**Who needs it**
Technical schools teach robot programming at a bench. They need a real industrial arm, not a toy, that survives students' mistakes.

**Product**
A six-axis robot arm on its own stand, with a gripper, ready to bolt to a training bench. Volume: 800 a year.

**Performance**
- Payload: 3 kg at the tool flange, gripper included
- Reach: 642 mm from the base axis to the wrist centre
- Joint speeds, base to tool: 250, 187, 250, 412, 412 and 660°/s
- Base turns through at least 300°
- Repeatability: ±0.05 mm
- Grips workpieces 45 to 55 mm wide

**Classroom use**
- Programs that drive a joint past its range must not break the main structure or gears
- If power fails, the arm stays up and keeps hold of its work
- No re-homing after the power has been off
- No motor or encoder cable where a hand can catch it
- Splashes and wiping down: IP65

**Fits with**
- Bench: four M12 threads, 100 × 180 mm apart
- Tools: flange to ISO 9409-1-31.5-4-M5
- Existing controller in its own cabinet: 200 V AC servo amplifiers, 24 V
- Bench air: 0.5 MPa in 6 mm tube

**Size and mass**
- Fixed parts within 400 × 300 mm of bench, without plugs
- Arm without stand and gripper: 42 kg at most, so that two people can lift it off
- After service it returns to within 0.2 mm at the wrist, so that taught programs still run

**Cost**
- Factory cost at most 9,000 US dollars, without the controller

**Design reasoning**

**What each joint has to hold**

The worst static case is the arm stretched out level. I estimate 4.3 kg for the upper arm, 6.3 for the elbow, 3.5 for the forearm, 1.6 for the wrist and 0.9 for the gripper, which leaves 2.1 kg for the work. The work sits 260 mm beyond the wrist centre.

- J2, shoulder: (4.3 × 0.12 + 6.3 × 0.25 + 3.5 × 0.44 + 1.6 × 0.57 + 3 × 0.78) × 9.81 = 68 N m.
- J3, elbow: about 28 N m by the same sum.
- J4 and J5, wrist: 3 × 9.81 × 0.233 = 6.9 N m, and about 7.3 N m with the wrist's own weight.

J1 carries no weight in its turning direction, but it swings about 5 kg m². At 250°/s that is 50 J, which matters when a student's program runs away.

**Link lengths**

The shoulder axis stands 95 mm forward of the base axis. The upper arm is 245 mm, the forearm 270 mm, and the forearm lies 135 mm off the elbow axis. Reach is 95 + 245 + √(135² + 270²) = 642 mm. The last three axes meet in one point.

**Gears without play**

A planetary gearhead with 3 arcminutes of play at the base would move the wrist by 642 × 0.00087 = 0.56 mm, eleven times the repeatability allowed. So every joint gets a strain wave reducer, whose crossed roller bearing is also the joint's main bearing.

| Joint | Motor | Gearing | Rated torque | Needed |
|---|---|---|---|---|
| J1 | 400 W | belt 2:1, then 50:1 | 76 N m | acceleration only |
| J2 | 400 W | 160:1 | 87 N m | 68 N m |
| J3 | 200 W | 100:1 | 42 N m | 28 N m |
| J4 | 100 W | belt 1.6:1, then 50:1 | 16 N m | 7.3 N m |
| J5 | 50 W | belt 1:1, then 80:1 | 8.3 N m | 7.3 N m |
| J6 | 50 W | 50:1 | 5.2 N m | 1 N m, work 50 mm off centre |

J1's peak of 216 N m brings the stretched arm to full speed in about 0.1 s. Its bearing sees about 90 N m of tilt. Twelve M5 screws on Ø132 then carry 4 × 90 / (12 × 0.132) = 230 N at most, far below their preload.

**Where the motors sit**

Cables must stay inside, so the base axis belongs to the harness. A J1 motor on that axis would block it. The motor stands upright beside it, 68 mm away, and drives a hollow reducer by belt. J4 is hollow and belted for the same reason.

J2 and J3 have their motors on the joint axis, in round barrels, and the harness rolls round the reducers in loops. A belted J3 motor in the upper arm would move weight inward, but it would fill the space between the hubs that I want for a stiff section.

At J5 the motor is 96 mm long and the reducer 23.5 mm. Together they don't fit the 77 mm between the fork's cheeks, so the motor lies across the forearm and a belt runs under the right cover.

**An upper arm on one side only**

A single upper arm leaves one side of each hub open for screws and harness. The price is twist, since the load hangs about 72 mm beside the arm's middle. Between the hubs it is therefore a closed box, 108 × 40 mm, with 6 mm floor and roof. Left open on the cover side, the section would be tens of times softer in twist. J2's peak of 229 N m gives about 6 MPa in the box. The cable slots at the hubs are weaker; I estimate 35 MPa there, to be tested.

**Castings, because of the cost**

The base milled from solid would start as a block of 302 × 254 × 238 mm, or 49 kg of aluminium, more than the whole arm may weigh. Die casting can't draw steel cores out of rooms that are wider than their openings. So the six structural pieces are sand-cast in A356 round sand cores, heat-treated to T6, and milled only at seats and faces. That asks for 1.5° of draft and main walls of 5 to 8 mm.

Four covers are moulded in PC-ABS, since 800 a year carries simple two-plate moulds. Flat lids are laser-cut. To save cost, only J1, J2, J3 and J5 have brakes so far.

**Keeping water out**

Lids and covers lie on 1.5 mm closed-cell foam. Shoulder screws stop at a gap of 1 mm, so nobody can crush it. Each metal lid has one plain screw with a serrated washer, which earths it. Lip seals, face seals and one sealed bearing close the joints.

**Stops for runaway programs**

A rigid J1 stop that gave 1 mm would see 50 J / 1 mm = 50 kN. Instead, a sleeved pin on the shoulder meets a soft steel bar in the base, just past ±170°. The bar carries the drive's peak torque. In a runaway it bends about 7 mm, and is then renewed. J2 to J5 stop on polyurethane. J6 has no hard stop; the controller keeps its range.

**Gripper and stand**

An electric gripper would put another motor and its wires on the wrist, while the bench already has air. Two 16 mm pistons with 8 mm rods close each jaw with 2 × 151 mm² × 0.5 MPa = 150 N, of which I expect 100 N at the middle of the pad. Lifting 2.1 kg at three times its weight then needs a friction of 62 / 200 = 0.31, which rubber pads should give. With the valve's coil dead, air closes the jaws.

The stand is welded steel, two plates cut from 12 mm stock on a Ø159 tube, 110 mm high. Ø20 holes in its top let the bench bolts through before the arm goes on; its foot then covers them.

**Harness and air**

One harness rises from two receptacles on the back of the base. It has 350 mm of free length to twist in at J1 and 315 mm at J4. The receptacles differ in size and key, so the two cables can't be swapped. Two 4 mm air lines run with it. Five lithium cells keep the encoders' counts. They sit inside the cast base, on its steel connector plate: under a cover outside, a runaway arm could crush them, and crushed lithium cells can burn. They are changed one at a time, with the controller unplugged and the plate drawn out; each has its own diode, so the others keep the counts.

**Building and service**

Shoulder, wrist, forearm and elbow are built as units on the bench. The shoulder is lowered onto the base and screwed from below. The J1 drive, connector plate and harness follow, then upper arm and elbow; the harness is laid link by link, then come the covers, and last the stand, valve and gripper.

The J1 drive is reached from underneath, with the arm off its stand. Two Ø8 dowels, 212 mm apart, bring it back: one enters a round hole of 8.02 mm, the other a slot of that width. The play allows about 0.01 + 0.02 / 212 × 642 = 0.07 mm to either side at the wrist, so 0.14 mm from one fitting to the next.

**Check against the brief**

The model that follows doesn't yet have the changes asked for under power failure and cables; all of them hold up its release.

- Payload: met in torque. J5 is tightest, at 7.3 of 8.3 N m; its motor's heat in the closed forearm is still to be worked out.
- Reach: met, 642 mm.
- Speeds: met. The motors turn at 4,170 to 5,610 rpm, below their 6,000.
- Base turn: met, 340°. J2 goes to 125°, and its end stop meets at 127°. The elbow's axis is then 95 + 245 × sin 127° = 291 mm from the base axis; the elbow reaches 87 mm back from there and the base's rear corner 190 mm out, which leaves 14 mm, or 5 mm with the stop's sleeve crushed flat. At 135° the elbow would run about 8 mm into that corner, and the blow could break gears. With the elbow folded, forearm and hand can still reach the base, and the controller must keep them off it.
- Repeatability and IP65: to be tested.
- Workpieces: met in width; the grip is to be tested. The pads open to 60 mm and close to 40; narrower parts need other fingers.
- Runaway: to be tested, once the blow that J2's and J3's castings and gears take through only 4 mm of polyurethane is worked out. The J1 bar, and J5's pads and stop screw, are renewed afterwards.
- Power failure: missed in some poses. J4 and J6 have no brakes, and J4 may roll with the hand held out sideways. J4 must get a brake, for which the elbow has to grow to the rear and still clear the shoulder; J6 must be shown by test to hold its 1 N m by friction, or get one too. The grip lasts only while there is air. The gripper therefore needs closing springs that hold the work without it; their force is to be worked out, and their weight comes off the 2.1 kg.
- No re-homing: met, by absolute encoders and cells, whose life has yet to be calculated from the encoders' current.
- Cables: met on the arm for motors and encoders; the controller's two cables plug in at the back of the base, where a hand can catch them. They need a guard, which isn't in the model yet. The gripper's tubes and switch lead form a loose outside loop of 660 mm, which bends tightly and is a wearing part; its bend radius must be checked against the tube's limit.
- Bench, flange and air: met, by Ø13.5 holes at 100 × 180 mm, four M5 on Ø31.5 and a 6 mm inlet.
- Controller: supply met, 200 V and 24 V. The buyer must still say whether it reads these encoders and can keep the arm off the base.
- Bench area: met, 324 × 254 mm; the cables' guard may add at most 76 mm to the length.
- Arm mass: met by estimate, 37 kg; 47 kg with stand and gripper.
- Return after service: met for lifting the arm off and on, about 0.14 mm, if tolerances hold the dowels' play under 0.028 mm. After a belt or motor change the joint's origin is set again. J1's gauge pin may then shift only 0.2 × 117 / 642 = 0.036 mm, so the pins' fits must be settled first, and that accuracy is to be tested.
- Factory cost: not costed, which must be done before release. Sand casting, simple moulds, bench air and four brakes serve it; the changes above add to it.

design.py (build123d, millimetres) builds the pieces and their assembly, and ends with product, the parts list, where each made piece names the folder of its shop programs. Its other words: bodies: what moves as one, the first standing still; joins: how the copies of a body hold; joints: a tree, each at 0 in the pose drawn; couples: gears, screws, belts and cables; order: each copy with the way it comes from, and how far; show: about six seconds of the product at work; stands: false if it is held, hung or bolted down; mounted: what a wall, door or bench holds; yearly: how many are made in a year; spec: the ratings, loads, sizes and flows of such a product; drives: what moves each axis; tools: tool points with their payload; unit: two parts of one bought reducer or screw; harnesses: wires and cables with their ends, holds and runs, cut to length. Part 1 of 5:

FILE: design.py
"""Six-axis industrial arm, 3 kg payload and 642 mm reach, on the pedestal of a training station, with a wide pneumatic gripper."""

import math
from collections import defaultdict, namedtuple
from functools import cache

from build123d import *


def polar(r, angle, at=(0, 0)):
    return at[0] + r * math.cos(math.radians(angle)), at[1] + r * math.sin(math.radians(angle))


def bolt_circle(d, count, at=(0, 0), start=None):
    """Evenly spaced places, half a step off the first axis unless start is given."""
    return [polar(d / 2, (180 / count if start is None else start) + 360 * k / count, at) for k in range(count)]


def grid(us, vs):
    return [(u, v) for u in us for v in vs]


def oblong(u0, u1, v0, v1, r):
    """A rectangle with round corners. Every outline is such a list of arcs (u, v, radius), anticlockwise; a negative radius is hollow."""
    return [(u1 - r, v0 + r, r), (u1 - r, v1 - r, r), (u0 + r, v1 - r, r), (u0 + r, v0 + r, r)]


# Axes. In each link x points forward, y to the arm's left and z up, with the upper arm upright and the forearm level.
J2_X, J2_Z = 95, 350
UPPER_ARM, ELBOW_OFFSET, FOREARM, WRIST = 245, 135, 270, 85
J2_AT, J3_AT, J4_AT, J5_AT = (J2_X, J2_Z), (0, UPPER_ARM), (0, ELBOW_OFFSET), (FOREARM, 0)
POSE = {"J1": 36.5, "J2": 25, "J3": 138, "J4": 0, "J5": -72, "J6": 0}
LIMITS = {"J1": (-170, 170), "J2": (-90, 125), "J3": (-20, 171), "J4": (-160, 160), "J5": (-120, 120), "J6": (-360, 360)}

# Shop sizes
DRAFT, STOCK, LEAD_IN, PILOT_PLAY, BEARING_GRIP = 1.5, 2, 0.5, 0.04, 0.01
CHAMFER, CHAMFER_DIP = 1.5, 3  # on edges that the harness passes
COVER_WALL, COVER_FLOOR = 2.5, 3

# Lids and covers lie on closed-cell foam. Their screws (DIN 923) tighten on a shoulder, which leaves the foam a gap of two thirds of its thickness
FOAM, GASKET = 1.5, 1
CoverScrew = namedtuple("CoverScrew", "head head_h shoulder thread slot")
COVER_SCREW = {3: CoverScrew(7, 1.8, 4, 4.5, 0.8), 4: CoverScrew(8.5, 2.4, 5.5, 6, 1), 6: CoverScrew(13, 3.1, 8, 9, 1.6)}
GASKET_HOLE, LID_HOLE, COVER_HOLE = ({m: size.shoulder + play for m, size in COVER_SCREW.items()} for play in (-0.5, 0.5, 0.9))
# A metal lid's first screw earths it: it has no shoulder, and clamps a serrated washer, which lies in an eye of the gasket,
# between the lid and the casting; both are masked from paint there. The washers' sizes as pressed
SERRATED = {3: (3.2, 6, GASKET), 4: (4.3, 8, GASKET)}
# Plain washers ISO 7089 lie under the foot bolts; the smaller ones bridge the slots of the J1 and J5 motor plates
WASHERS = {4: (4.3, 9, 0.8), 6: (6.4, 12, 1.6), 8: (8.4, 16, 1.6)}

# Metric threads
PITCH = {3: 0.5, 4: 0.7, 5: 0.8, 6: 1, 8: 1.25, 10: 1, 12: 1}
TAP_DRILL = {3: 2.5, 4: 3.3, 5: 4.2, 6: 5, 8: 6.8, 10: 9, 12: 11}
CLEAR = {3: 3.4, 4: 4.5, 5: 5.5, 6: 6.6, 8: 9}

# Hat-form strain wave reducers with crossed roller bearing; the hat's flange lies on z = 0
Reducer = namedtuple("Reducer", "size ratio od ring length outer_pcd spline_d inner_pcd count inner_count screw shaft bore shaft_end grams")
REDUCERS = {
    "J1": Reducer(32, 50, 142, 25, 42, 132, 110, 100, 12, 16, 5, 45, 36, 84, 3900),
    "J2": Reducer(25, 160, 110, 22, 34, 102, 85, 77, 12, 16, 4, 0, 14, 0, 1310),
    "J3": Reducer(20, 100, 90, 19, 29, 84, 70, 62, 12, 16, 3, 0, 14, 0, 810),
    "J4": Reducer(17, 50, 80, 19, 26.5, 74, 60, 54, 12, 16, 3, 25, 19, 59, 820),
    "J5": Reducer(14, 80, 70, 18, 23.5, 64, 50, 44, 8, 8, 3, 0, 6, 17, 390),
    "J6": Reducer(14, 50, 70, 18, 23.5, 64, 50, 44, 8, 8, 3, 0, 8, 0, 390),
}
R1, R2, R3, R4, R5, R6 = REDUCERS.values()
PIN_D, PIN_L = 3, 6  # one pin clocks each ring of a reducer to its link
PIN_SHANK, PIN_HEAD, PIN_LAND, PIN_FLANK = 3.01, 2.99, 0.6, 30  # p6 and f7; the head is a diamond, which leaves the centring to the spigot

# Parallel keys DIN 6885 A, and the depths of their keyways in shaft and hub
Key = namedtuple("Key", "width length shaft_depth hub_depth edge")
KEY_5, KEY_2 = Key(5, 12, 3, 2.3, 0.3), Key(2, 8, 1.2, 1, 0.2)

# Flanged AC servo motors; the flange's face lies on z = 0 and the shaft points up
Frame = namedtuple("Frame", "side corner flange pilot pilot_h pcd screw shaft shaft_l shoulder shoulder_h key end_screw")
FRAME_60, FRAME_40 = Frame(60, 77, 8, 50, 3, 70, 4, 14, 25, 17, 9, KEY_5, 5), Frame(40, 53, 5, 30, 2.5, 46, 3, 8, 18, 12, 7, KEY_2, 3)
# Every hub stands proud of its motor's shaft, so that the end screw and washer clamp it to the shoulder
HUB_PROUD, END_WASHERS, END_SCREW_L = 0.5, {5: (5.3, 20, 3), 3: (3.2, 12, 2)}, {5: 12, 3: 10}
Motor = namedtuple("Motor", "watts torque frame stator brake encoder plug grams")
M400 = Motor(400, 1.3, FRAME_60, 70, 35, 22, "Micro-Fit 2x3", 1800)
M200 = Motor(200, 0.64, FRAME_60, 53, 35, 22, "Micro-Fit 2x3", 1350)
M100 = Motor(100, 0.32, FRAME_40, 58, 0, 20, "Micro-Fit 2x2", 540)
M50B = Motor(50, 0.16, FRAME_40, 42, 34, 20, "Micro-Fit 2x3", 560)
M50 = Motor(50, 0.16, FRAME_40, 42, 0, 20, "power lead", 350)
MOTORS = {"J1": M400, "J2": M400, "J3": M200, "J4": M100, "J5": M50B, "J6": M50}
ENCODER_PLUG = "JST GH 7"
PLUGS = {"Micro-Fit 2x3": (9.9, 6.9), "Micro-Fit 2x2": (6.9, 6.9), ENCODER_PLUG: (10, 4.2)}
SOCKET_H, SOCKET_OFF, FLAT = 6, 7, 1
LEAD_OUTLETS, LEAD_OUTLET_D = {"power lead": 3.5, "encoder lead": 1}, 8

# Toothed belts. The motor's pulley comes second, and it alone has flanges; key and set screws are the input pulley's
Belt = namedtuple("Belt", "pitch width teeth pulleys land depth back key set_screw set_screw_l")
BELTS = {"J1": Belt(5, 15, 61, (44, 22), 0.57, 2, 1.1, KEY_5, 5, 6), "J4": Belt(3, 9, 65, (40, 25), 0.38, 1.1, 0.8, KEY_2, 3, 4), "J5": Belt(3, 6, 100, (20, 20), 0.38, 1.1, 0.8, KEY_2, 3, 4)}
PULLEY_RIM, BELT_TRAVEL = 1.5, 2.5


def pitch_radii(belt):
    return [teeth * belt.pitch / (2 * math.pi) for teeth in belt.pulleys]


def centres(belt):
    """The distance between the pulleys at which the belt is taut."""
    (r1, r2), span = pitch_radii(belt), belt.teeth * belt.pitch / 2
    for _ in range(20):
        a = math.asin((r1 - r2) / span)
        span = (belt.teeth * belt.pitch - r1 * (math.pi + 2 * a) - r2 * (math.pi - 2 * a)) / (2 * math.cos(a))
    return span


# Sleeves that line the hollow reducers: the diameter of the collar, which the reducer traps in its link, and of the bore
J1_SLEEVE, J4_SLEEVE = (49, 30), (28, 15)

# End stops: a hardened pin at a radius from the axis, at J1 to J3 with a polyurethane sleeve on its tip, meets its lug just past the range
# J5's pin is the dog point of a screw, which is taken out to free the wrist from the fork
Stop = namedtuple("Stop", "r pin length sunk sleeve sleeve_l")
STOPS = {"J1": Stop(88, 12, 30, 20, 16, 8), "J2": Stop(69.5, 12, 40, 24, 20, 12), "J3": Stop(85, 12, 40, 24, 20, 12), "J4": Stop(47, 8, 20, 15.5, 0, 0), "J5": Stop(31, 7, 14, 8, 0, 0)}
S1, S2, S3, S4, S5 = STOPS.values()
OVERRUN, PIN_GRIP, SLEEVE_BACK = 2, 0.03, 1


def arc_angle(length, r):
    """The angle between two places on a circle that lie that far apart."""
    return 2 * math.degrees(math.asin(length / 2 / r))


# Mastering: at these angles a gauge pin passes through a reamed hole in each of the joint's links
# J4 is at zero when a level, laid across, reads the same on the elbow's top and the forearm's top pad; J5 at -90 when it does on that pad and
# the tool flange; J6 is set by the flange's dowel.
ORIGIN_D, ORIGIN_POSE = 6, {"J1": 0, "J2": -45, "J3": 45}

# The face seals of J2 and J3 sit round a machined spigot, in a rebate that is open to the outside
JOINT_GAP, SEAL_W, SEAL_SUNK = 1, 2.5, 2

# Pedestal
PEDESTAL_H = 110
PEDESTAL_PLATE, PEDESTAL_D, PEDESTAL_WALL, PEDESTAL_HOLE = 12, 159, 5, 130
PEDESTAL_TOP = oblong(-135, 112, -126, 126, 22)
PEDESTAL_FOOT, BENCH_BOLTS, DRIVER_HOLE = oblong(-100, 100, -110, 110, 15), grid((-50, 50), (-90, 90)), 20
PEDESTAL_SKIM, PEDESTAL_ISLAND = 1, 78  # the top is faced after welding, all but the rim of its hole, by which it is clamped
FOOT_DOWELS, FOOT_DOWEL = [(0, -106), (0, 106)], (8, 20)  # the arm goes back to the same place after service
FOOT_HOLE_D, FOOT_HOLE_L, FOOT_SLOT_PLAY = 8.02, 10, 1  # its foot slips onto them with a round hole, and a slot that points at that hole
FOOT_SLOT = [(*polar(FOOT_SLOT_PLAY, a, FOOT_DOWELS[1]), FOOT_HOLE_D / 2) for a in (-90, 90)]

# Base
FOOT_BOLTS, FOOT_H, FOOT_X = grid((-80, 80), (-80, 80)), 15, 104
FOOT = [(59, -70, 46), (59, 70, 46), (-81, 92, 24), (-81, -92, 24)]
BOLT_SEAT_D, BOLT_SEATS = 125, grid((-98, 98), (-131, 131))  # the rim overhangs the bolts, so a disc cuts their seats from outside
COLUMN_R, BASE_WALL, RIM_R, RIM_LOW, RIM_TOP = 95, 6, 127, 220, 238
RIM_SCREWS = [(0, -118), (0, 118)]
RIM_PLATE, RIM_PLATE_SCREWS = oblong(112, 122, -15, 15, 2), grid((117,), (-9, 9))
J1_ORIGIN = (-117, 0)
BACK_X, BACK_Y, BACK_H = -175, 68, 196  # connector box
TURNTABLE_Z = RIM_TOP + 2
J1_SEAT = TURNTABLE_Z + 2
DECK_TOP, DECK_LOW, WELL_D, DECK_FACE_D, DECK_HOLE = J1_SEAT - R1.length + 2, 188, 150, 136, 80
STOP_FLOOR, J1_SEAL_D = 229, 206
# J1's pin meets a mild steel bar at 171 degrees. The bar bears the drive's peak torque; a run-away at full speed and load (50 J) bends it
# 7 mm in its pocket at about 650 N m, which spares castings and reducers, and it is then renewed
BAR_D, BAR_TIP, BAR_ROOT, BAR_SUNK, BAR_AT = 14, 12, 216, 22, (-S1.r, 0)
BOTTOM_WINDOW = [(0, 0, 84), (-76, 72, -20), (-140, 40, 12), (-140, -40, 12), (-76, -72, -20)]
BOTTOM_SCREWS = grid((-153,), (-53, 53)) + grid((-90,), (-58, 58)) + [polar(91, a) for a in (-90, -30, 30, 90)]
BOTTOM_RECESS, BOTTOM_T = 5, 1.5
BACK_WINDOW, BACK_PLATE, BACK_SCREWS, BACK_T = oblong(-51, 51, 22, 184, 8), oblong(-63, 63, 8, 191, 5), grid((-57.5, 57.5), (16, 92, 184)), 3
BACK_INSIDE, BACK_FACE = BACK_X - GASKET, BACK_X - GASKET - BACK_T
# Bayonet receptacles to MIL-DTL-38999 series I, mounted from behind so that they stay on the harness. Shell size and master keyway differ, so that
# neither cable fits the other's. Both have pins, so the live cables end in sockets; rings: circle, count and diameter of the pins
Receptacle = namedtuple("Receptacle", "at flange flange_t holes barrel front cutout keyway rings")
RECEPTACLES = {
    "Power": Receptacle((-27, 48), 39.7, 2.9, 31.75, 33.8, 20.1, 38.1, 95, ((5, 2, 1.6), (15.5, 14, 1), (24, 23, 1))),
    "Signal": Receptacle((27, 48), 33.3, 2.2, 26.97, 27.9, 20.8, 32.2, 82, ((3, 3, 0.76), (8.5, 10, 0.76), (14, 18, 0.76), (19.5, 24, 0.76))),
}
SHELL_BACK, SHELL_WALL, MINOR_KEYWAYS = 12, 2.2, (0, 150, 215, 290)
INSERT_COLLAR = (-2, 0)  # it holds the insert in a groove of the shell
RECEPTACLE_SCREWS = {name: grid(*[(c - shell.holes / 2, c + shell.holes / 2) for c in shell.at]) for name, shell in RECEPTACLES.items()}
AIR_INLETS = [(-10, 82), (10, 82)]
TRAY_AT, CELLS, CELL_PITCH, TRAY_SCREWS = (0, 154), 5, 15.2, [(-44, 0), (44, 0)]  # inside the connector plate, where the arm can't crush the cells
BOARD_AT, BOARD_SIZE, BOARD_T, BOARD_HOLES, BOARD_SPACER = (-8, 111), (58, 26), 1.6, [(-25, 0), (25, 0)], 6
J1_POSTS, POST_L, J1_PLATE_T, J1_BELT_Z = grid((-28,), (-53, 53)) + grid((-48,), (-38, 38)), 40, 5, 167
J1_MOTOR_AT, J1_MOTOR_Z = (-centres(BELTS["J1"]), 0), DECK_LOW - POST_L - J1_PLATE_T
J1_PLATE = [(-28, -53, 11), (-28, 53, 11), (-96, 27, 6), (-96, -27, 6)]
HANGER_SCREWS, HANGER_X, HANGER_END = grid((-28,), (-8, 8)), -7, 42

# Shoulder
TURNTABLE_R, BARREL_R, SHOULDER_END, SHOULDER_FACE, SHOULDER_WALL = 108, 88, -122, 25, 5
SHOULDER_MID = [(J2_X, J2_Z, BARREL_R), (-76, 270, 18)]
SHOULDER_TIP = [(J2_X, 343, 78), (-9, 275, 14)]
FACET_X, FACET_ANGLE, LID_T = 162, 25, 3
SHOULDER_SCREWS = [(82, 412), (150, 386), (150, 300), (95, 273), (-13, 273), (25, 360)]
J2_SEAT, MOTOR_WALL, J2_FLOOR, J2_ROOM_R, J2_LOOP_R, J2_SEAL_D = 16, 9, -16, 79, 68.5, 166
J2_PIN_ANGLE, J2_TRACK_W = 206, 23  # the arm's pin meets a bridge across the shoulder's cable room
J2_TRACK = (J2_PIN_ANGLE - LIMITS["J2"][1] - OVERRUN + arc_angle((J2_TRACK_W - S2.sleeve) / 2, S2.r), 395)
BUMPER_AT, BUMPER_SEAT, BUMPER_D, BUMPER_H, BUMPER_STUD = (-20, 79), 258, 30, 30, 10  # the arm's back meets it when J2 leans too far to the rear

# Upper arm
HUB_R, HUB_FACE, ARM_INNER, WAIST = 88, SHOULDER_FACE + JOINT_GAP, 52, 54
ARM_RIM, ARM_FLOOR, ARM_COVER_H, TOP_HUB_R = 92, 66, 10, 73
ARM_WALL, ARM_BOSS = 6, ARM_FLOOR + 1
ARM_BOX = [(39, 89, 8), (39, 177, 8), (*J3_AT, -70), (-39, 177, 8), (-39, 89, 8), (0, 0, -HUB_R)]
ARM_DUCT = [(36, 62, 14), (-26, 200, 14)]
ARM_DRUMS = [((0, 0), 57.5, (115, 170, 215)), (J3_AT, 45.5, (272, 292))]  # they guide the cable loops, and their ribs tie each reducer seat to the box
J2_PAD, J2_PAD_D, J3_PAD = 48, 106, 48
ARM = [(0, 0, HUB_R), (WAIST + 60, 96, -60), (WAIST + 90, 166, -90), (*J3_AT, TOP_HUB_R), (-WAIST - 90, 166, -90), (-WAIST - 60, 96, -60)]
ARM_SCREWS = [polar(HUB_R - 6, a) for a in (30, 150, 230, 310)] + grid((6 - WAIST, WAIST - 6), (135,)) + [polar(TOP_HUB_R - 6, a, J3_AT) for a in (-15, 55, 125, 195)]
ORIGIN_R, ORIGIN_ANGLE, ORIGIN_SEAT = 97, 109, 46
ORIGIN_HOLE = polar(ORIGIN_R, ORIGIN_ANGLE)
J2_ORIGIN = polar(ORIGIN_R, ORIGIN_ANGLE - ORIGIN_POSE["J2"], J2_AT)
J3_PIN_ANGLE, EAR_R, EAR_SPAN = 72, 7, 10  # the elbow's pin runs round the top hub, between two ears
EAR_GAP = OVERRUN + arc_angle(S3.sleeve / 2 + EAR_R, S3.r)
EARS = [J3_PIN_ANGLE + 90 - LIMITS["J3"][0] + EAR_GAP, J3_PIN_ANGLE + 90 - LIMITS["J3"][1] - EAR_GAP - EAR_SPAN]
EAR_HOLE, J3_ORIGIN = polar(S3.r, EARS[0] + EAR_SPAN, J3_AT), polar(S3.r, EARS[0] + EAR_SPAN + ORIGIN_POSE["J3"] - 90)
PLUG_M, PLUG_L = 10, 8  # the grease plug's hole also passes the wave generator's screw, so the motor comes out with the arm in place
J2_SLOT, J3_SLOT = (30, -128), (88, -52)  # the cable loops roll between these angles

# Elbow
ELBOW_FRONT, ELBOW_BACK, ELBOW_TOP, ELBOW_RIGHT, ELBOW_LEFT = 44, -113, 188, -46, 47
ELBOW_R, ELBOW_END, ELBOW_COVER_H, THIN_LID_T = 68, -107, 17, 2
ELBOW_COVER = [(31.5, 177.5, 10), (-102.5, 177.5, 10), (-94.5, 19, 18), (-77, -18, 8), (0, 0, -ELBOW_R - 0.5), (31.5, 72.5, 10)]
ELBOW_SCREWS = [(29, 165), (-97, 165), (-106, 86), (-85, 15), (-46, 69), (29, 79)]
ELBOW_LID_D, ELBOW_LID_SCREWS, VENT_AT = 130, bolt_circle(117, 4, start=30), (36, 26)
TOP_LID, TOP_SCREWS, TOP_WINDOW = oblong(-93, 31, -41, 41, 5), grid((-85, 24), (-35, 35)), oblong(-78, 6, -29, 29, 8)
RATING_PLATE, MARK_PLATE, MARK_SCREWS = oblong(-79, -19, -30, 30, 3), oblong(32, 42, -28, 28, 4), grid((37,), (-22, 0, 22))
SIDE_WINDOW = [(4, 150, 8), (-91, 150, 8), (-91, 52, 8), (-68, 52, 8), (-47, 65, -10), (4, 83, 8)]
REAR_LID, REAR_SCREWS, REAR_WINDOW = oblong(-41, 41, 60, 179, 5), grid((-35, 35), (66, 173)), oblong(-33, 33, 74, 167, 10)
J3_SEAT, J3_FLOOR, J3_ROOM_R, J3_LOOP_R, J3_SEAL_D = 23, -23, 62, 54.5, 130
J4_SEAT, J4_MOUTH, J4_WALL, J4_BELT_X, J4_MOTOR_X, J4_MOTOR_Y, J4_SEAL = 49, 41.5, 14, -4, -21, 16, (80, 87, 4)
J4_MOTOR_AT = (J4_MOTOR_Y, ELBOW_OFFSET - math.sqrt(centres(BELTS["J4"]) ** 2 - J4_MOTOR_Y**2))
J4_SPOT_D, J4_INPUT_WAY, J4_HEADS_D = 103, 44, 62
# J4 has no brake. At 165.5 degrees its pin meets a dog that swings in the elbow's face, between two polyurethane blocks. These take a run-away
# at full speed and load (7.6 J with the drive) by 178 degrees, with 1.5 kN at the pin, and no hand can wring the harness
DOG_AT, DOG_L, DOG_W, DOG_T, DOG_NOSE_T, DOG_FLOOR, DOG_SCREW, DOG_PLAY = (0, 66), 18, 18, 12, 4, 34, (6, 8), 0.1
DOG_BUFFER, DOG_BUFFER_T, DOG_PRELOAD, PIVOT_PLAY = 16, 10, 0.2, 0.03
BRACKET_T, BRACKET_R, BRACKET_Y, BRACKET_END, BRACKET_SCREWS = 5, 8, 35, -62, grid((-40, -54), (124,))  # aluminium, to lead the J4 motor's heat into the casting

# Forearm
ROOT_X, FOREARM_Y, FOREARM_TOP, FORK_X, FORK_Y = 46.5, 46, 55, 196, 38.5
FORK = [(ROOT_X + 1, -50, 4), (*J5_AT, 52), (ROOT_X + 1, 50, 4)]
FOREARM_COVER = [(63, -46, 5), (*J5_AT, 50.5), (63, 46, 5)]
BULGE = [(108, -16, 14), (120, -36, 14), (*J5_AT, 50), (108, 36, 14)]
RIGHT_COVER_H, LEFT_COVER_H = 26, 18
FOREARM_SCREWS = grid((74, 186), (-45, 45))
HAND_PLATE, HAND_SCREWS, HAND_SOCKETS, HAND_WINDOW = oblong(61, 106, -30, 30, 4), grid((66, 101), (-24, 24)), grid((84,), (-12, 12)), oblong(73, 95, -23, 23, 9)
AIR_OUTLETS = grid((119,), (-14, 14))
MOTOR_WINDOW, CABLE_WINDOW = oblong(119, 175, -23, 23, 4), oblong(80, 186, -37, 37, 10)
J5_SEAT, J5_BELT_Y, J5_SEAL = -30, -65, (70, 76, 4)
J5_MOTOR_AT = (FOREARM - centres(BELTS["J5"]), 0)
J5_PLATE_T, J5_PLATE_SCREWS = 3, grid((J5_MOTOR_AT[0] - 14, J5_MOTOR_AT[0] + 14), (-30, 30))
CARRIER_D, CARRIER_PCD, CARRIER_HUB, CARRIER_FACE, CARRIER_NOSE, CARRIER_HEADS = 91, 83, -48.5, -57, -60, -51
END_SCREW = (FOREARM + 39, 0)
# The cable cover's front screw stands on its flange, so that the J6 leads glide along a smooth wall
LEFT_BULGE, LEFT_END_SCREW = [*BULGE[:2], (FOREARM + 1, -10, 40), (FOREARM + 1, 10, 40), BULGE[-1]], (FOREARM + 45, 0)
JOURNAL_PILOT, JOURNAL_PCD, JOURNAL_FACE, JOURNAL_BORE, JOURNAL_MOUTH = 40, 48, 49, 30, 35
JOURNAL_FLOAT = 0.2  # the journal centres itself on its bearing before its screws are tightened
SUPPORT_BEARING, INPUT_BEARING, TIP_BEARING = (35, 47, 7), (6, 15, 5), (4, 13, 5)  # 6807, 696 and 624
INPUT_LIP, TIP_FLOOR = -58.5, -26  # the J5 input shaft has a bearing on each side of its wave generator
BEARING_SLIDE = 0.01  # g6: the journal and the shaft's tip float along their bearings
INPUT_SEAT_D = INPUT_BEARING[0] + 0.004  # k5
INPUT_END = BELTS["J5"].width / 2 + PULLEY_RIM - J5_BELT_Y
# For each belt: the diameter and end of the input shaft, and how far the belt's middle lies from the motor's flange
INPUT_SHAFTS = {"J1": (R1.shaft, R1.shaft_end), "J4": (R4.shaft, R4.shaft_end), "J5": (INPUT_BEARING[0], INPUT_END)}
BELT_REACH = {"J1": J1_BELT_Z - J1_MOTOR_Z, "J4": J4_BELT_X - J4_MOTOR_X, "J5": -J5_BELT_Y - FOREARM_Y}

# Wrist
WRIST_Y, WRIST_Z, WRIST_FRONT = 37, 46, 52
WRIST_BACK, WRIST_LID, WRIST_WINDOW, WRIST_SCREWS = -38, oblong(-35, 35, -35, 35, 5), oblong(-22, 26, -22, 28, 4), grid((-27, 30), (-30, 30))
# The fork's pin runs in a slot with a pad of 95 Shore A polyurethane in each end. It meets the pad at 121 degrees, and the pad stops
# the wrist before its nose reaches the fork's web
J5_PIN_AT, J5_SLOT_W, J5_OVERRUN, BUFFER_W, BUFFER_T, BUFFER_L = polar(S5.r, 180, J5_AT), 9, 1, 8.8, 6, 6
BUFFER_FACE = BUFFER_L - BUFFER_W / 2
STOP_THREAD, STOP_HEAD = (10, 1.5), (13, 4.2)
J5_SLOT_END = 180 - LIMITS["J5"][1] - J5_OVERRUN - arc_angle(S5.pin / 2 + BUFFER_FACE, S5.r)
WRIST_WEB, LEAD_SLOT = WRIST_Y - SUPPORT_BEARING[2] - 1, oblong(-17, 1, -7, 12, 5.5)  # the J6 motor's leads and their plugs pass a slot behind the bearing
FLANGE_T, NOSE_D, NOSE_END, NOSE_SEAL = 12, 74, 78, (50, 58, 4)
NOSE_CHAMFER = 6  # it clears the fork's web while a J5 buffer gives
J6_SEAT = WRIST - FLANGE_T - R6.length
J6_MOTOR_X, NOSE_HEADS = J6_SEAT - 7, J6_SEAT + 23.5
TOOL_PCD, TOOL_RECESS, TOOL_SPIGOT, DOWEL_D = 31.5, 20, 40, 5  # ISO 9409-1-31.5-4-M5
TOOL_SCREWS, TOOL_DOWEL = bolt_circle(TOOL_PCD, 4, start=0), polar(TOOL_PCD / 2, 45)

# Gripper and valve
ADAPTER_FACE, POST_SIDE, GRIPPER_X, GRIPPER_L, GRIPPER_Y, GRIPPER_Z = WRIST + 9, 22, 124, 39, 28, 24
POST_SCREWS, GRIPPER_PORTS = grid((-6, 6), (0,)), grid((GRIPPER_X + GRIPPER_L / 2,), (-16, 16))
HAND_PIN, HAND_PIN_OUT, POST_PINS, FINGER_PINS = (4, 10), 4, grid((0,), (-7, 7)), grid((168, 180), (0,))  # two pins clock each joint of the hand
FINGER_ROOT, FINGER_TIP, FINGER_Y, FINGER_T, FINGER_H, PAD_T, PAD_L = 164, 318, 42, 10, 25, 2, 115
JAW_T, JAW_STROKE, JAW_RODS, FINGER_SCREWS = 6, 10, [(134, -13), (153, 13)], grid((174,), (-6.5, 6.5))
PISTON_D, JAW_ROD_D = 16, 8  # two pistons close each jaw with 150 N, of which the guides leave 100 N at the pad's middle
VALVE_SCREWS, VALVE_TOP = [(139, -26), (186, -22)], FOREARM_TOP + 10
VALVE_SIDES, VALVE_H = (-49, -39), 12  # a 10 mm valve, which clears the shoulder with the elbow folded and the forearm rolled over
VALVE_PORTS = {"P": (140, -39), "R": (140, -11), "A": (152, -26), "B": (168, -26)}
ELBOW_REACH, ELBOW_RISE = 18, 8  # where the tube enters an elbow fitting

# Cable clamps: link, the side it is screwed from, level of its boss, place of its screw, way of its tongue
CLAMP_T, CLAMP_TIE, BUNDLE_R = 2, 17, 6.2
CLAMP_POSTS = {"J4 in": 40}  # stands on a post that goes in after the reducer's screws
CLAMPS = {
    "waist": ("shoulder", "+Y", -10, polar(70, 150, J2_AT), -108),
    "J2 in": ("shoulder", "+Y", -10, polar(71, 98, J2_AT), -6),
    "J2 out": ("upper arm", "+Y", ARM_BOSS, (33, 64), -52),
    "arm": ("upper arm", "+Y", ARM_BOSS, (-48, UPPER_ARM - 25), -52),
    "J3 in": ("upper arm", "+Y", ARM_BOSS, (-50, UPPER_ARM + 27), 45),
    "J3 out": ("elbow", "-Y", -7, (-69, 60), 0),
    "J4 in": ("elbow", "-Y", -4, (-80, 133), -120),
    "J4 out": ("forearm", "+Y", 1, (165, -29), 180),
}

# P-clips: kind, link, the side it is screwed from, level of its seat, height of the post that it stands on, place of its screw, way from there to its eye
# The J6 motor's leads cross J5 as a flat spiral under the cable cover. Its inner clip turns with the wrist, on a post that comes through the journal.
Clip = namedtuple("Clip", "d screw width reach")
CLIP_KINDS, CLIP_T, SPIRAL_Y = {"Cable": Clip(4, 3, 8, 8), "Lead": Clip(2.5, 3, 8, 7), "Hose": Clip(8, 4, 10, 9)}, 1, 54
CLIPS = {
    "J5 tail": ("Cable", "forearm", "+Y", FOREARM_Y, 0, (202, 8), -90),
    "J5 in": ("Cable", "forearm", "+Y", FOREARM_Y, SPIRAL_Y - FOREARM_Y, (212, -28), -90),
    "J5 out": ("Cable", "wrist", "+Y", WRIST_WEB, SPIRAL_Y - WRIST_WEB, (7, -8), -125),
    "coil": ("Lead", "forearm", "+Z", FOREARM_TOP, 0, (114, -30), -90),
    "switch": ("Lead", "forearm", "+Z", FOREARM_TOP, 0, (140, 29), -90),
    "valve": ("Hose", "forearm", "+Z", FOREARM_TOP, 0, (176, 31), -35),
    "hand": ("Hose", "tool", "-Z", -POST_SIDE / 2, 0, (114, 0), 150),
}

# Earth screws, each on a bare seat: link, the side it is screwed from, level of the seat, its place, and the way the ring terminal's wires leave
EARTHS = {
    "plate": ("base", "+X", BACK_INSIDE, (-36, 82), "+Y"),
    "base": ("base", "-Z", 32, (-128, 43), "+X"),
    "upper arm": ("upper arm", "+Y", ARM_BOSS, (-14, 68), "+X"),
    "elbow": ("elbow", "-Y", BRACKET_Y, (-42, 143), "-X"),
    "forearm": ("forearm", "+Y", FOREARM_Y, (FORK_X - 2.5, -28), "-X"),
}
RING_T, FRAME_EARTH_AT = 1, (-96, 94)  # the installer's earth lead goes on the foot

BASE = Pos(0, 0, PEDESTAL_H) * Rot(0, 0, -90)
SHOULDER = BASE * Rot(0, 0, POSE["J1"])
UPPER = SHOULDER * Pos(J2_X, 0, J2_Z) * Rot(0, POSE["J2"], 0)
ELBOW = UPPER * Pos(0, 0, UPPER_ARM) * Rot(0, POSE["J3"] - 90, 0)
FORE = ELBOW * Pos(0, 0, ELBOW_OFFSET) * Rot(POSE["J4"], 0, 0)
HAND = FORE * Pos(FOREARM, 0, 0) * Rot(0, POSE["J5"], 0)
TOOL = HAND * Rot(POSE["J6"], 0, 0)
LINKS = {"base": BASE, "shoulder": SHOULDER, "upper arm": UPPER, "elbow": ELBOW, "forearm": FORE, "wrist": HAND, "tool": TOOL}


# ---------------------------------------------------------------- features
# A feature lies along an axis, between two levels; its place (u, v) is on the other two axes, in the order x, y, z.
PLANES = {"X": Plane.YZ, "Y": Plane.XZ, "Z": Plane.XY}
CUT = Mode.SUBTRACT


def point(axis, level, at=(0, 0)):
    place = list(at)
    place.insert("XYZ".index(axis[-1]), level)
    return Vector(*place)


def way(side):
    return point(side, -1 if side[0] == "-" else 1)


def plane(axis, level):
    return Plane(point(axis, level), PLANES[axis].x_dir, PLANES[axis].z_dir)


def seat(side, level, at=(0, 0), turn=0):
    """A place whose z looks toward that side and whose x is turned from u toward v."""
    return Plane(point(side, level, at), point(side, 0, polar(1, turn)), way(side)).location


def arc_points(arcs, inset=0, least=3):
    """Start, middle and end of each arc of an outline; an inset leaves its corners no sharper than least."""
    normals = [math.degrees(math.atan2(b[1] - a[1], b[0] - a[0]) - math.acos((a[2] - b[2]) / math.dist(a[:2], b[:2]))) for a, b in zip(arcs, arcs[1:] + arcs[:1])]
    bends = []
    for k, (u, v, r) in enumerate(arcs):
        start = normals[k - 1]
        sweep = (normals[k] - start) % 360 - (360 if r < 0 else 0)
        radius = max(r - inset, min(r, least)) if r > 0 else r - inset
        centre = polar((r - inset - radius) / math.cos(math.radians(sweep / 2)), start + sweep / 2, (u, v))
        bends.append([polar(radius, start + sweep * share, centre) for share in (0, 0.5, 1)])
    return bends


def outline(arcs, inset=0):
    """The face inside arcs that are joined by their tangents."""
    if len(arcs) == 1:
        return Face(Wire.make_circle(arcs[0][2] - inset, Plane((*arcs[0][:2], 0))))
    bends = arc_points(arcs, inset)
    return Face(Wire([edge for a, b in zip(bends, bends[1:] + bends[:1]) for edge in (Edge.make_three_point_arc(*a), Edge.make_line(a[2], b[0]))]))


def prism(axis, arcs, start, end, inset=0, draft=0, edge=0, mode=Mode.ADD, bevel=False):
    """An extruded outline, with draft toward its end and a rounded or bevelled edge there."""
    with BuildPart(mode=Mode.PRIVATE) as tool:
        extrude(outline(arcs, inset), amount=abs(end - start), dir=(0, 0, 1), taper=draft)
        if edge:
            (chamfer if bevel else fillet)(tool.faces().sort_by(Axis.Z)[-1].edges(), edge)
    onward = PLANES[axis].z_dir.dot(point(axis, end - start)) > 0
    add(plane(axis, start).location * (tool.part if onward else tool.part.mirror(Plane.XY)), mode=mode)


def parted(arcs, right, left, edge=0, mode=Mode.ADD):
    """A cast body that has its draft to both sides of the parting at y = 0."""
    for end in (right, left):
        prism("Y", arcs, 0, end, draft=DRAFT, edge=edge, mode=mode)


def revolved(profile):
    with BuildPart(mode=Mode.PRIVATE) as tool:
        with BuildSketch(Plane.XZ) as section:
            with BuildLine():
                Polyline(*[p[:2] for p in profile], close=True)
            make_face()
            for r, level, radius in (p for p in profile if len(p) == 3):
                fillet(section.vertices().sort_by_distance((r, level, 0))[0], radius)
        revolve(axis=Axis.Z)
    return tool.part


def turned(axis, profile, at=(0, 0), mode=Mode.ADD):
    """A revolved profile of points (radius, level) or (radius, level, fillet)."""
    add(seat("+" + axis, 0, at, 97) * revolved(profile), mode=mode)


def rod(axis, d, start, end, places=((0, 0),), mode=Mode.ADD):
    with Locations(*[seat("+" + axis, (start + end) / 2, at, 97) for at in places]):
        Cylinder(d / 2, abs(end - start), mode=mode)


def block(x0, x1, y0, y1, z0, z1, mode=Mode.ADD):
    with Locations(((x0 + x1) / 2, (y0 + y1) / 2, (z0 + z1) / 2)):
        Box(abs(x1 - x0), abs(y1 - y0), abs(z1 - z0), mode=mode)


def hexagon(flats, start, end, mode=Mode.ADD):
    with BuildSketch(Plane.XY.offset(start), mode=Mode.PRIVATE) as section:
        RegularPolygon(flats / 2, 6, major_radius=False)
    extrude(section.sketch, amount=end - start, mode=mode)


def key_outline(key, end=0):
    """A key or its keyway, which stops half its width short of the shaft's end."""
    return [(0, end - back, key.width / 2) for back in (key.length, key.width)]


def shaft_keyway(key, d, end):
    prism("X", key_outline(key, end), d / 2 - key.shaft_depth, d / 2 + 1, mode=CUT)


def keyed_bore(key, d, start, end):
    rod("Z", d, start, end, mode=CUT)
    block(0, d / 2 + key.hub_depth, -key.width / 2, key.width / 2, start, end, CUT)


MACHINING = defaultdict(dict)


class Machined:
    """The features that are cut into a piece from one side. Each is taken from the open part and listed in MACHINING for the piece's program."""

    def __init__(self, piece, side):
        self.side, self.axis, self.out = side, side[1], -1 if side[0] == "-" else 1
        self.features = MACHINING[piece][side] = []

    def note(self, kind, name, **sizes):
        self.features.append(dict(kind=kind, name=name, **sizes))

    def sink(self, level, places, profile):
        tool = revolved([(0, profile[0][1]), *profile] + ([(0, profile[-1][1])] if profile[-1][0] else []))
        add([seat(self.side, level, at, 23) * tool for at in places], mode=CUT)

    def face(self, name, level, stock=4, spare=0):
        """A flat face across the whole piece; spare is the radius of a barrel on the axis that is left standing."""
        self.note("face", name, level=level, stock=stock, spare=spare)
        top = level + self.out * (stock + 2)
        turned(self.axis, [(spare, level), (700, level), (700, top), (spare, top)], mode=CUT)

    def bore(self, name, d, top, floor, places=((0, 0),), cored=0, fit=False):
        """A flat-bottomed bore; one that fits has a lead-in."""
        self.note("bore", name, d=d, top=top, floor=floor, places=places, cored=cored, fit=fit)
        mouth = [(d / 2 + LEAD_IN, 0), (d / 2, -LEAD_IN)] if fit else [(d / 2, 0)]
        self.sink(top, places, [*mouth, (d / 2, -abs(top - floor))])

    def lead_in(self, name, d, top, at):
        self.note("lead in", name, d=d, top=top, at=at)
        self.sink(top, [at], [(d / 2 + LEAD_IN, 0), (d / 2 - LEAD_IN, -2 * LEAD_IN)])

    def back_face(self, name, d, level, at, through):
        self.note("back face", name, d=d, level=level, at=at, through=through)
        rod(self.axis, d, level, level - self.out * 4, [at], CUT)

    def side_cut(self, name, d, width, level, places):
        """A flat on the far side of a flange, cut by a disc that comes in from outside."""
        self.note("side cut", name, d=d, width=width, level=level, places=places)
        rod(self.axis, d, level, level - self.out * width, places, CUT)

    def pocket(self, name, arcs, top, floor, inset=0):
        self.note("pocket", name, arcs=arcs, inset=inset, top=top, floor=floor)
        prism(self.axis, arcs, top, floor, inset, mode=CUT)

    def keyway(self, name, arcs, top, floor):
        self.note("keyway", name, arcs=arcs, top=top, floor=floor)
        prism(self.axis, arcs, top + self.out, floor, mode=CUT)

    def slot(self, name, arcs, top, floor):
        """A straight slot whose width fits a pin."""
        self.note("slot", name, arcs=arcs, top=top, floor=floor)
        prism(self.axis, arcs, top, floor, mode=CUT)

    def groove(self, name, d, width, top, depth, at=(0, 0)):
        self.note("groove", name, d=d, width=width, top=top, depth=depth, at=at)
        floor = top - self.out * depth
        turned(self.axis, [((d - width) / 2, top), ((d + width) / 2, top), ((d + width) / 2, floor), ((d - width) / 2, floor)], at, CUT)

    def arc_slot(self, name, r, width, angles, top, floor, at=(0, 0)):
        self.note("arc slot", name, r=r, width=width, angles=angles, top=top, floor=floor, at=at)
        with BuildSketch(plane(self.axis, top), mode=Mode.PRIVATE) as slot:
            SlotArc(Edge.make_three_point_arc(*[polar(r, a, at) for a in (angles[0], sum(angles) / 2, angles[1])]), width)
        extrude(slot.sketch, amount=abs(top - floor), dir=-way(self.side), mode=CUT)

    def arc_edge(self, name, r, angles, level, at=(0, 0)):
        """A chamfer on the inner edge of an arc slot."""
        self.note("arc edge", name, r=r, angles=angles, level=level, at=at)
        middle, ends = r + CHAMFER_DIP - CHAMFER, sorted(angles)
        cone = [(CHAMFER_DIP + STOCK, STOCK), (0, -CHAMFER_DIP)]
        section = Plane.XZ * Face(Wire.make_polygon([(middle + u, v) for u, v in [*cone, (-cone[0][0], STOCK)]]))
        place = seat(self.side, level, at, sum(ends) / 2) * Rot(0, 0, (ends[0] - ends[1]) / 2)
        add(place * Solid.revolve(section, ends[1] - ends[0], Axis.Z), mode=CUT)
        self.sink(level, [polar(middle, a, at) for a in ends], cone)

    def drill(self, name, d, top, floor, places):
        self.note("drill", name, d=d, top=top, floor=floor, places=places)
        rod(self.axis, d, top, floor, places, CUT)

    def ream(self, name, d, top, depth, places):
        self.note("ream", name, d=d, top=top, depth=depth, places=places)
        self.sink(top, places, [(d / 2, 0), (d / 2, -depth), (d / 2 - 0.1, -depth), (d / 2 - 0.1, -depth - 1), (0, -depth - 1 - 0.18 * d)])

    def tap(self, name, m, top, depth, places, through=False, pitch=None):
        drill, pitch = (m - pitch, pitch) if pitch else (TAP_DRILL[m], PITCH[m])
        self.note("tap", name, m=m, pitch=pitch, drill=drill, top=top, depth=depth, places=places, through=through)
        core, drilled = drill / 2, depth + (4 if through else 2) * pitch
        tapped = depth + (2 * pitch if through else 0)
        self.sink(top, places, [(m / 2, 0), (m / 2, -tapped), (core, -tapped), (core, -drilled), (0, -drilled - 0.36 * core)])

    def pin_hole(self, pcd, level, at=(0, 0), angle=0):
        self.ream("reducer pin", PIN_D, level, PIN_L / 2, [polar(pcd / 2, angle, at)])

    def clamp_seats(self, link):
        for name, (owner, side, level, at, _) in CLAMPS.items():
            if (owner, side) == (link, self.side):
                level -= self.out * CLAMP_POSTS.get(name, 0)
                self.bore(f"seat of clamp {name}", 13, level + self.out * STOCK, level, [at])
                self.tap(f"screw of clamp {name}", 5, level, 7.5, [at])

    def clip_threads(self, link, depth):
        for name, (kind, owner, side, level, _, at, _) in CLIPS.items():
            if (owner, side) == (link, self.side):
                self.tap(f"screw of clip {name}", CLIP_KINDS[kind].screw, level, depth, [at], through=True)

    def earth_seat(self, name, spot_face=True):
        level, at = EARTHS[name][2:4]
        if spot_face:
            self.bore("seat of the earth terminal", 13, level + self.out * STOCK, level, [at])
        self.tap("earth screw", 4, level, 6, [at])

    def stop_hole(self, axis, level, at):
        stop = STOPS[axis]
        self.ream(f"{axis} stop pin", stop.pin - PIN_GRIP, level, stop.sunk, [at])

    def seal_rebate(self, d, level, width):
        self.groove("rebate of the face seal", d - SEAL_W + width, width, level, SEAL_SUNK)

    def motor_seat(self, frame, level, at=(0, 0)):
        """The bore for a motor's pilot, and its threads, through the wall that carries a reducer."""
        wall = MOTOR_WALL if frame is FRAME_60 else J6_SEAT - J6_MOTOR_X
        self.bore("motor pilot", frame.pilot + PILOT_PLAY, level, level - self.out * (wall + STOCK), [at], fit=True)
        self.tap("motor screws", frame.screw, level, wall + STOCK, bolt_circle(frame.pcd, 4, at), through=True)


def clamp_bosses(link, roots, mode):
    """The cast bosses of a link's cable clamps, each from the level of the wall that it stands on."""
    for name, root in zip([name for name in CLAMPS if CLAMPS[name][0] == link], roots):
        _, side, level, at, _ = CLAMPS[name]
        top = level + way(side).Y * (1.5 - CLAMP_POSTS.get(name, 0))
        turned("Y", [(0, root), (6.3, root), (5.5, top), (0, top)], at, mode)


# ---------------------------------------------------------------- castings
# All six are heat-treated to T6 before they are milled; their material is listed without its temper
@cache
def base_outside():
    with BuildPart() as base:
        parted(oblong(-FOOT_X, FOOT_X, -5, FOOT_H + 5, 5), -118, 118)
        prism("Z", FOOT, -10, 30, mode=Mode.INTERSECT)
        turned("Z", [(0, 8), (COLUMN_R + 7, 8), (COLUMN_R + 7, 14), (COLUMN_R, 22, 10), (COLUMN_R, RIM_LOW - 2, 4), (RIM_R, RIM_LOW + 1, 3), (RIM_R, RIM_TOP - 2), (RIM_R - 4, RIM_TOP + STOCK), (0, RIM_TOP + STOCK)])
        parted(oblong(BACK_X - 3.5, -40, -3.5, BACK_H, 8), -BACK_Y, BACK_Y, edge=5)
        parted(oblong(-COLUMN_R - 6, -80, BACK_H - 6, RIM_LOW + 4, 4), -22, 22, edge=3)  # wall of the stop bar's pocket
    return base.part

@cache
def base_room():
    inner, roof, neck = COLUMN_R - BASE_WALL, DECK_LOW - STOCK, DECK_HOLE / 2 - STOCK
    with BuildPart() as room:
        turned("Z", [(0, 20), (inner, 20, 4), (inner, roof, 5), (neck, roof), (neck, DECK_TOP + STOCK), (WELL_D / 2 - STOCK, DECK_TOP + STOCK, 3), (WELL_D / 2 - STOCK, STOP_FLOOR + STOCK), (S1.r + 8, STOP_FLOOR + STOCK, 3), (S1.r + 8, RIM_TOP + 12), (0, RIM_TOP + 12)])
        parted(oblong(BACK_X + 11, -62, 20, BACK_H - 8, 8), BASE_WALL - BACK_Y, BACK_Y - BASE_WALL, edge=4)
        prism("Z", BOTTOM_WINDOW, -10, 26)
        prism("X", BACK_WINDOW, BACK_X + 20, BACK_X - 8)
        level, (x, y) = EARTHS["base"][2:4]
        prism("Z", [(x, y, 6), (x, BACK_Y, 8)], level - STOCK, level + 11, edge=2, mode=CUT)
    return room.part


def make_base():
    cored = DECK_HOLE - 2 * STOCK
    with BuildPart() as base:
        add(base_outside())
        add(base_room(), mode=CUT)
        under = Machined("base", "-Z")
        under.face("mounting face", 0, stock=6)
        under.pocket("recess of the bottom plate", BOTTOM_WINDOW, 0, BOTTOM_RECESS, inset=-13)
        under.bore("underside of the deck", DECK_FACE_D, DECK_LOW - STOCK - 1, DECK_LOW, cored=cored)
        under.side_cut("bolt seats", BOLT_SEAT_D, 6, FOOT_H, BOLT_SEATS)
        under.drill("foot bolts", CLEAR[8], 0, FOOT_H, FOOT_BOLTS)
        under.ream("hole for the right foot dowel", FOOT_HOLE_D, 0, FOOT_HOLE_L, FOOT_DOWELS[:1])
        under.slot("slot for the left foot dowel", FOOT_SLOT, 0, FOOT_HOLE_L)
        under.earth_seat("base")
        under.tap("frame earth screw", 4, 0, FOOT_H, [FRAME_EARTH_AT], through=True)
        under.tap("bottom plate screws", 4, BOTTOM_RECESS, 9, BOTTOM_SCREWS)
        top = Machined("base", "+Z")
        top.face("rim", RIM_TOP)
        top.bore("track of the stop", 2 * S1.r + S1.sleeve + 4, RIM_TOP, STOP_FLOOR, cored=WELL_D - 2 * STOCK)
        top.bore("well", WELL_D, STOP_FLOOR, DECK_TOP, cored=cored)
        top.bore("J1 reducer seat", R1.spline_d + PILOT_PLAY, DECK_TOP, DECK_TOP - 2, cored=cored, fit=True)
        top.bore("way for the J1 input", DECK_HOLE, DECK_TOP - 2, DECK_LOW - 1, cored=cored)
        top.groove("face seal", J1_SEAL_D, 4, RIM_TOP, SEAL_SUNK)
        top.drill("J1 reducer screws", CLEAR[R1.screw], DECK_TOP - 2, DECK_LOW, bolt_circle(R1.inner_pcd, R1.inner_count))
        top.pin_hole(R1.inner_pcd, DECK_TOP - 2)
        top.tap("motor posts", 6, DECK_TOP, DECK_TOP - DECK_LOW, J1_POSTS, through=True)
        top.arc_slot("pocket of the stop bar", S1.r, BAR_D + 1, (175, 185), STOP_FLOOR, BAR_ROOT)
        top.ream("stop bar", BAR_D, BAR_ROOT, BAR_SUNK, [BAR_AT])
        top.ream("J1 origin", ORIGIN_D, RIM_TOP, 10, [J1_ORIGIN])
        top.tap("rim screws", 5, RIM_TOP, 9.5, RIM_SCREWS)
        top.tap("rim plate screws", 3, RIM_TOP, 5.5, RIM_PLATE_SCREWS)
        for half, start in ((under, 0), (top, BACK_H + 1)):
            half.pocket("half of the connector face", oblong(BACK_X - 21, BACK_X, -80, 80, 10.4), start, BACK_H / 2)
        Machined("base", "-X").tap("connector plate screws", 4, BACK_X, 7.5, BACK_SCREWS)
    return base.part


def facet(inset):
    """The flat that takes off the barrel's front corner."""
    with Locations(Pos(FACET_X, SHOULDER_END, J2_Z) * Rot(0, 0, -FACET_ANGLE) * Pos(30 - inset, 0, 0)):
        Box(60, 200, 200, mode=CUT)


def shoulder_barrel(inset, left):
    loft([plane("Y", 0).location * outline(SHOULDER_MID, inset), plane("Y", SHOULDER_END - STOCK).location * outline(SHOULDER_TIP, inset)], ruled=True)
    prism("Y", SHOULDER_MID, 0, left, inset, DRAFT, edge=3)
    facet(inset)


@cache
def shoulder_outside():
    with BuildPart() as turntable:
        turned("Z", [(0, TURNTABLE_Z - 6), (TURNTABLE_R, TURNTABLE_Z - 6), (TURNTABLE_R, 248, 2), (TURNTABLE_R - 5, 249, 2), (TURNTABLE_R - 9, 268, 5), (0, 274)])
        for sign in (-1, 1):
            split(bisect_by=Plane(Pos(0, 0, TURNTABLE_Z - 5) * Rot(sign * DRAFT, 0, 0)))
        with Locations(Pos(0, SHOULDER_FACE - 8, 261.4) * Rot(-DRAFT, 0, 0)):  # room for the upper arm's hub
            Box(300, 120, 40, align=(Align.CENTER, Align.MIN, Align.MIN), mode=CUT)
    with BuildPart() as shoulder:
        shoulder_barrel(0, SHOULDER_FACE - 1)
        turned("Y", [(0, 14), (BARREL_R - 0.8, 14), (BARREL_R - 1.2, SHOULDER_FACE + STOCK), (0, SHOULDER_FACE + STOCK)], J2_AT)
        add(turntable.part)
        parted(oblong(J1_ORIGIN[0] - 8, -95, 244, 254, 3), -8, 8, edge=2)  # ears for the origin holes
        prism("Y", [(*J2_ORIGIN, 8), (*polar(12, -45, J2_ORIGIN), 11)], 0, SHOULDER_FACE - 4, draft=DRAFT, edge=2)
    return shoulder.part


def motor_cup(reducer, level, floor, inner, outer, at, stock=0):
    """A bulkhead with the cup that holds a motor inside and its reducer on the end; the cable loop rolls round it."""
    r, face = reducer.od / 2 + 2.5 + stock, level - MOTOR_WALL - 1.5
    turned("Y", [(0, face), (inner, face, 2), (inner + 1, floor - 6, 3), (outer, floor - 6), (outer, floor + stock), (r + 1, floor + stock, 3), (r, level + 4), (0, level + 4)], at, CUT)


@cache
def shoulder_room():
    with BuildPart() as room:
        shoulder_barrel(SHOULDER_WALL, SHOULDER_FACE - 7)
        block(-150, 250, SHOULDER_END + 10, -150, 200, 500, CUT)
        prism("Y", SHOULDER_TIP, SHOULDER_END + 14, SHOULDER_END - 30, inset=17, draft=2)
        turned("Y", [(0, 8), (J2_ROOM_R, 8), (J2_ROOM_R, SHOULDER_FACE + STOCK), (J2_ROOM_R - 1, 55), (0, 55)], J2_AT)
        motor_cup(R2, J2_SEAT, J2_FLOOR, 45, BARREL_R - 3, J2_AT)
        rod("Y", 20, J2_FLOOR - 9, J2_FLOOR + 5, [polar(69, 124, J2_AT)])  # way for the J2 motor's wires
        with Locations(seat("+Y", 8, J2_AT, J2_TRACK[0] - 16) * Pos(S2.r, 0, 0)):  # bridge for the stop
            Box(30, 20, SHOULDER_FACE + STOCK - 8, align=(Align.CENTER, Align.CENTER, Align.MIN), mode=CUT)
        clamp_bosses("shoulder", 2 * [J2_FLOOR - 6], CUT)
    return room.part


def make_shoulder():
    with BuildPart() as shoulder:
        add(shoulder_outside())
        add(shoulder_room(), mode=CUT)
        right = Machined("shoulder", "-Y")
        right.face("lid face", SHOULDER_END, STOCK)
        right.bore("J2 motor face", 80, J2_SEAT - MOTOR_WALL - STOCK, J2_SEAT - MOTOR_WALL, [J2_AT])
        right.tap("lid screws", 4, SHOULDER_END, 7.5, SHOULDER_SCREWS)
        under = Machined("shoulder", "-Z")
        under.face("underside", TURNTABLE_Z, stock=6)
        under.bore("J1 reducer seat", R1.od + PILOT_PLAY, TURNTABLE_Z, J1_SEAT, fit=True)
        under.bore("cable way", J1_SLEEVE[1], J1_SEAT, 268)
        under.bore("sleeve seat", J1_SLEEVE[0], J1_SEAT, J1_SEAT + 10, cored=J1_SLEEVE[1], fit=True)
        under.pin_hole(R1.outer_pcd, J1_SEAT)
        under.tap("J1 reducer screws", R1.screw, J1_SEAT, 11.5, bolt_circle(R1.outer_pcd, R1.count))
        under.stop_hole("J1", TURNTABLE_Z, (S1.r, 0))
        under.ream("J1 origin", ORIGIN_D, TURNTABLE_Z + 4, 11, [J1_ORIGIN])
        left = Machined("shoulder", "+Y")
        left.bore("joint face", 2 * BARREL_R + 1, TURNTABLE_R, SHOULDER_FACE, [J2_AT], cored=R2.od - 4)
        left.arc_slot("track of the stop and the cable loop", S2.r, J2_TRACK_W, J2_TRACK, SHOULDER_FACE, 11, J2_AT)
        left.bore("end of the cup", R2.od + 10, SHOULDER_FACE, J2_SEAT + 2.5, [J2_AT])
        left.bore("J2 reducer seat", R2.od + PILOT_PLAY, J2_SEAT + 2.5, J2_SEAT, [J2_AT], fit=True)
        left.motor_seat(FRAME_60, J2_SEAT, J2_AT)
        left.groove("O-ring", R2.spline_d + 6.5, 2, J2_SEAT, 1.2, J2_AT)
        left.pin_hole(R2.outer_pcd, J2_SEAT, J2_AT, 180)
        left.tap("J2 reducer screws", R2.screw, J2_SEAT, 9, bolt_circle(R2.outer_pcd, R2.count, J2_AT))
        left.ream("J2 origin", ORIGIN_D, SHOULDER_FACE - 4, SHOULDER_FACE - 3, [J2_ORIGIN])
        left.clamp_seats("shoulder")
        top = Machined("shoulder", "+Z")
        top.bore("seat of the bumper", BUMPER_D + 4, BUMPER_SEAT + 4, BUMPER_SEAT, [BUMPER_AT])
        top.tap("bumper", 8, BUMPER_SEAT, BUMPER_STUD + 1, [BUMPER_AT])
    return shoulder.part


ARM_HUBS = [(R2, (0, 0), J2_SEAT + R2.length), (R3, J3_AT, J3_SEAT + R3.length)]


@cache
def upper_arm_room():
    inner = ARM_RIM + STOCK + 1
    with BuildPart() as room:  # a well at each hub, and between them a closed box, which takes twist and side loads
        turned("Y", [(0, inner), (J2_ROOM_R + 2.5, inner), (J2_ROOM_R + 1.5, ARM_FLOOR - 2, 3), (0, ARM_FLOOR - 2)])
        turned("Y", [(0, inner), (J3_ROOM_R + 2, inner), (J3_ROOM_R + 1, ARM_FLOOR - 2, 3), (0, ARM_FLOOR - 2)], J3_AT)
        for arcs, floor, edge in ((ARM_BOX, ARM_INNER + ARM_WALL, 7), (ARM_DUCT, ARM_FLOOR - 2, 4)):
            for end in (floor, ARM_RIM - ARM_WALL):
                prism("Y", arcs, (ARM_INNER + ARM_RIM) / 2, end, edge=edge)
        for at, r, ribs in ARM_DRUMS:
            turned("Y", [(0, ARM_INNER), (r, ARM_INNER), (r - 1, ARM_RIM - 2, 1.5), (r - 6, ARM_RIM - 2, 1.5), (r - 7, ARM_FLOOR + 1.5, 2), (0, ARM_FLOOR + 1.5)], at, CUT)
            for a in ribs:
                prism("Y", [(*polar(reach, a, at), 4) for reach in (r - 1.5, r + 22)], ARM_FLOOR - 4, ARM_RIM - 4, draft=DRAFT, edge=1.5, mode=CUT)
        for at in ARM_SCREWS:
            turned("Y", [(0, ARM_INNER), (5.5, ARM_INNER), (4.5, inner + 1), (0, inner + 1)], at, CUT)
        turned("Y", [(0, ARM_INNER), (6.3, ARM_INNER), (5.5, ARM_BOSS + 1.5), (0, ARM_BOSS + 1.5)], EARTHS["upper arm"][3], CUT)
        clamp_bosses("upper arm", 3 * [ARM_INNER], CUT)
    return room.part


@cache
def upper_arm_outside():
    with BuildPart() as collar:
        turned("Y", [(0, 36), (HUB_R - 3, 36), (104, ARM_INNER - 4), (105, ARM_INNER + 12), (0, ARM_INNER + 12)])
        prism("Y", ARM, ARM_INNER + 10, 32, inset=2, draft=12, mode=Mode.INTERSECT)
    with BuildPart() as arm:
        prism("Y", ARM, ARM_RIM + STOCK, ARM_INNER, draft=DRAFT, edge=14)
        turned("Y", [(0, 75), (HUB_R - 0.4, 75), (HUB_R - 1.5, HUB_FACE - STOCK), (J2_ROOM_R - STOCK, HUB_FACE - STOCK), (J2_ROOM_R - STOCK - 1, 50, 3), (52, 50), (49, 46.5), (0, 46.5)])
        turned("Y", [(0, 75), (TOP_HUB_R - 0.4, 75), (TOP_HUB_R - 1, J3_PAD - STOCK, 6), (0, J3_PAD - STOCK)], J3_AT)
        prism("Y", [(*polar(S2.r, J2_PIN_ANGLE + a), 12) for a in (-3, 3)], ARM_INNER, HUB_FACE, draft=DRAFT)
        for a in EARS:
            corners = ((TOP_HUB_R - 8, a), (S3.r, a), (S3.r, a + EAR_SPAN), (TOP_HUB_R - 8, a + EAR_SPAN))
            prism("Y", [(*polar(*corner, J3_AT), EAR_R + 1) for corner in corners], ARM_RIM + STOCK, J3_PAD + 2, draft=DRAFT, edge=2)
        add(collar.part - seat("+Y", 0) * revolved([(0, 20), (J2_ROOM_R + 2, 20), (J2_ROOM_R + 2, 70), (0, 70)]))
    return arm.part
